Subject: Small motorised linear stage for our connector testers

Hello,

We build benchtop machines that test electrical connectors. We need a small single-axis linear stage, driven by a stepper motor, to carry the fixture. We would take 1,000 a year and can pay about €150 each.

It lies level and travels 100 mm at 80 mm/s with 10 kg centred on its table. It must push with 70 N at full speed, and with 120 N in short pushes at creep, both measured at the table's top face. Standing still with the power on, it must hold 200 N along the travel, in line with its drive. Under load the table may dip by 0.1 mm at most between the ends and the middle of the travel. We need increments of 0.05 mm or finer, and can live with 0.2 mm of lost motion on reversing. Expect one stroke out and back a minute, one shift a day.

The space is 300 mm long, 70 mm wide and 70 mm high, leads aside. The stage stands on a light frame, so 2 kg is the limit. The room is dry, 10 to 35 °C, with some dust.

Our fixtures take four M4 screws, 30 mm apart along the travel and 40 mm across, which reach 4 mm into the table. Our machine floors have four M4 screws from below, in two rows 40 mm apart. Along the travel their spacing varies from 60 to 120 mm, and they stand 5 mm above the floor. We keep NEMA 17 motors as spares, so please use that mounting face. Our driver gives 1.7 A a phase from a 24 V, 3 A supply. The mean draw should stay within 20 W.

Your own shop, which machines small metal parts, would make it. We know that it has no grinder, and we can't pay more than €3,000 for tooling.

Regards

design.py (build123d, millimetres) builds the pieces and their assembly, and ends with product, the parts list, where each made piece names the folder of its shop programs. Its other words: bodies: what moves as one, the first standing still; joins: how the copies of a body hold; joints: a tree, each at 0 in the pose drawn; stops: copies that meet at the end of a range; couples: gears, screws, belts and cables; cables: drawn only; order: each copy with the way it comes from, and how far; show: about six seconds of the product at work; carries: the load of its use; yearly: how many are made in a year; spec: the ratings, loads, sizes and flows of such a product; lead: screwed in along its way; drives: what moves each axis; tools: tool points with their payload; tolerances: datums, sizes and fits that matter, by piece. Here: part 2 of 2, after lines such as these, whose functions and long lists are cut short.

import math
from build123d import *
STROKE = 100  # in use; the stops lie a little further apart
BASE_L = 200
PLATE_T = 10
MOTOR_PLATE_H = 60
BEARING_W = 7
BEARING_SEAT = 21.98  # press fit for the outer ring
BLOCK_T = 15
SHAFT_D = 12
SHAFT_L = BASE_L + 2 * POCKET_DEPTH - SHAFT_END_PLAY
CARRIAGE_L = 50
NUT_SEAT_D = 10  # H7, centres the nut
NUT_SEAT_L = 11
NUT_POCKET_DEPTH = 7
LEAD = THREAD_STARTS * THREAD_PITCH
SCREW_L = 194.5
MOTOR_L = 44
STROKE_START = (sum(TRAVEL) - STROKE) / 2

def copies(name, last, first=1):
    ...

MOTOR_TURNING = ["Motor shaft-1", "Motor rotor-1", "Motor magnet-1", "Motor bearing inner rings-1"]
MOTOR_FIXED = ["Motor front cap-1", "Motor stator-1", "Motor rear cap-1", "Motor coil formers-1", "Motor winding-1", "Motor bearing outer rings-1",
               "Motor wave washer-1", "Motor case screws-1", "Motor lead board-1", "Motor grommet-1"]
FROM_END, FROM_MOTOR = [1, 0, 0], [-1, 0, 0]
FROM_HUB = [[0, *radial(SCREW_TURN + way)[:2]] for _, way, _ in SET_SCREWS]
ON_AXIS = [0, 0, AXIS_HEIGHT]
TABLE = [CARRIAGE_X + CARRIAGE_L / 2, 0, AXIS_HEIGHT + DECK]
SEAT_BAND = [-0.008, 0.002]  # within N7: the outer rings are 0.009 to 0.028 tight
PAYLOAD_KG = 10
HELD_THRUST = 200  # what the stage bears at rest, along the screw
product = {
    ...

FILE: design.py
    "order": [
        {"put": ["Base-1"]},
        {"group": "block", "steps": [
            {"put": ["Bearing block-1"]},
            {"put": ["Bearing outer ring-1", "Bearing inner ring-1"], "from": FROM_MOTOR, "travel": 10},
            {"put": ["Shim ring-1"], "from": FROM_END, "travel": 10},  # greased, and centred by the pilot of the press
            {"put": ["Bearing outer ring-2", "Bearing inner ring-2"], "from": FROM_END, "travel": 10},
            {"put": copies("Dowel", 2), "from": [0, 0, -1], "travel": 15}]},
        {"put": ["@block"], "from": [0, 0, 1], "travel": 20},
        {"put": copies("Frame screw", 8, 7), "from": [0, 0, -1], "travel": 30},
        {"put": copies("Guide shaft", 2), "from": FROM_MOTOR, "travel": BASE_L},
        {"group": "carriage", "steps": [
            {"put": ["Carriage-1"]},
            {"put": copies("Linear ball bush", 2), "from": FROM_END, "travel": CARRIAGE_L},
            {"put": ["Lead nut-1"], "from": FROM_MOTOR, "travel": 20},
            {"put": copies("Nut screw", 2), "from": FROM_MOTOR, "travel": 20}]},
        {"put": ["@carriage"], "from": FROM_END, "travel": 110},
        {"put": ["Lead screw-1"], "from": FROM_END, "travel": SCREW_L, "lead": LEAD, "at": ON_AXIS},
        {"put": ["Lock nut-1"], "from": FROM_MOTOR, "travel": 15},  # 1 N m
        {"group": "drive", "steps": [
            {"put": MOTOR_FIXED + MOTOR_TURNING},
            {"put": ["Coupling-1"], "from": FROM_END, "travel": 20},
            *[{"put": [f"Set screw-{k + 1}"], "from": FROM_HUB[k], "travel": 25} for k in (0, 1)],
            {"put": ["Motor plate-1"], "from": FROM_END, "travel": 40},
            {"put": copies("Motor screw", 4), "from": FROM_END, "travel": 20}]},
        {"put": ["@drive"], "from": FROM_MOTOR, "travel": 30},
        {"put": copies("Frame screw", 3), "from": FROM_MOTOR, "travel": 25},
        *[{"put": [f"Set screw-{k + 1}"], "from": FROM_HUB[k], "travel": 25} for k in (2, 3)],  # last, so that the motor's bearings take no thrust
        {"put": copies("Slot nut", 2), "from": FROM_END, "travel": BASE_L},
        {"put": copies("Slot nut", 4, 3), "from": FROM_END, "travel": BASE_L},
        {"group": "end", "steps": [
            {"put": ["End plate-1"]},
            {"put": ["Bearing outer ring-3", "Bearing inner ring-3"], "from": FROM_MOTOR, "travel": 10}]},
        {"put": ["@end"], "from": FROM_END, "travel": 20},
        {"put": copies("Frame screw", 6, 4), "from": FROM_END, "travel": 25},
        {"put": ["Plug-1", "Plug contacts-1"], "from": [0, 0, 1], "travel": 20},  # it comes crimped on the motor's leads
    ],
    "tolerances": {
        "Bearing block": {"features": [{"at": [0, 0, z], "d": BEARING_SEAT, "size": SEAT_BAND, "position": 0.03} for z in (-BEARING_W / 2, BEARING_W / 2 - BLOCK_T)]},
        "End plate": {"features": [{"at": [0, 0, -BEARING_W / 2], "d": BEARING_SEAT, "size": SEAT_BAND}]},
        "Carriage": {"features": [{"at": [0, 0, NUT_POCKET_DEPTH + NUT_SEAT_L / 2], "d": NUT_SEAT_D, "size": "H7", "position": 0.05}]},
        "Guide shaft": {"features": [{"at": [0, 0, SHAFT_L / 2], "d": SHAFT_D, "size": "h6"}]},  # as the shafting is sold, ground and chromed
    },
    "show": [
        {"move": {"travel": STROKE_START}, "seconds": 1.4},
        {"move": {"travel": STROKE_START + STROKE}, "seconds": 2},
        *[{"move": {"travel": STROKE_START + STROKE * k / 4}, "seconds": 0.65} for k in (3, 2, 1)],
        {"move": {"travel": 0}, "seconds": 0.9},
    ],
    "spec": {"grams": 1600, "size": [MOTOR_L + BASE_L + 2 * PLATE_T, None, MOTOR_PLATE_H], "volts": 24, "watts": 20, "rpm": 600,
             "mates": [["Motor plate-1", "NEMA 17"], ["Carriage-1", "M4"], ["Slot nut-1", "M4"]],
             "loads": [{"on": "Carriage-1", "newtons": 10 * PAYLOAD_KG, "way": [0, 0, -1], "at": TABLE}, {"joint": "travel", "newtons": HELD_THRUST}]},
}
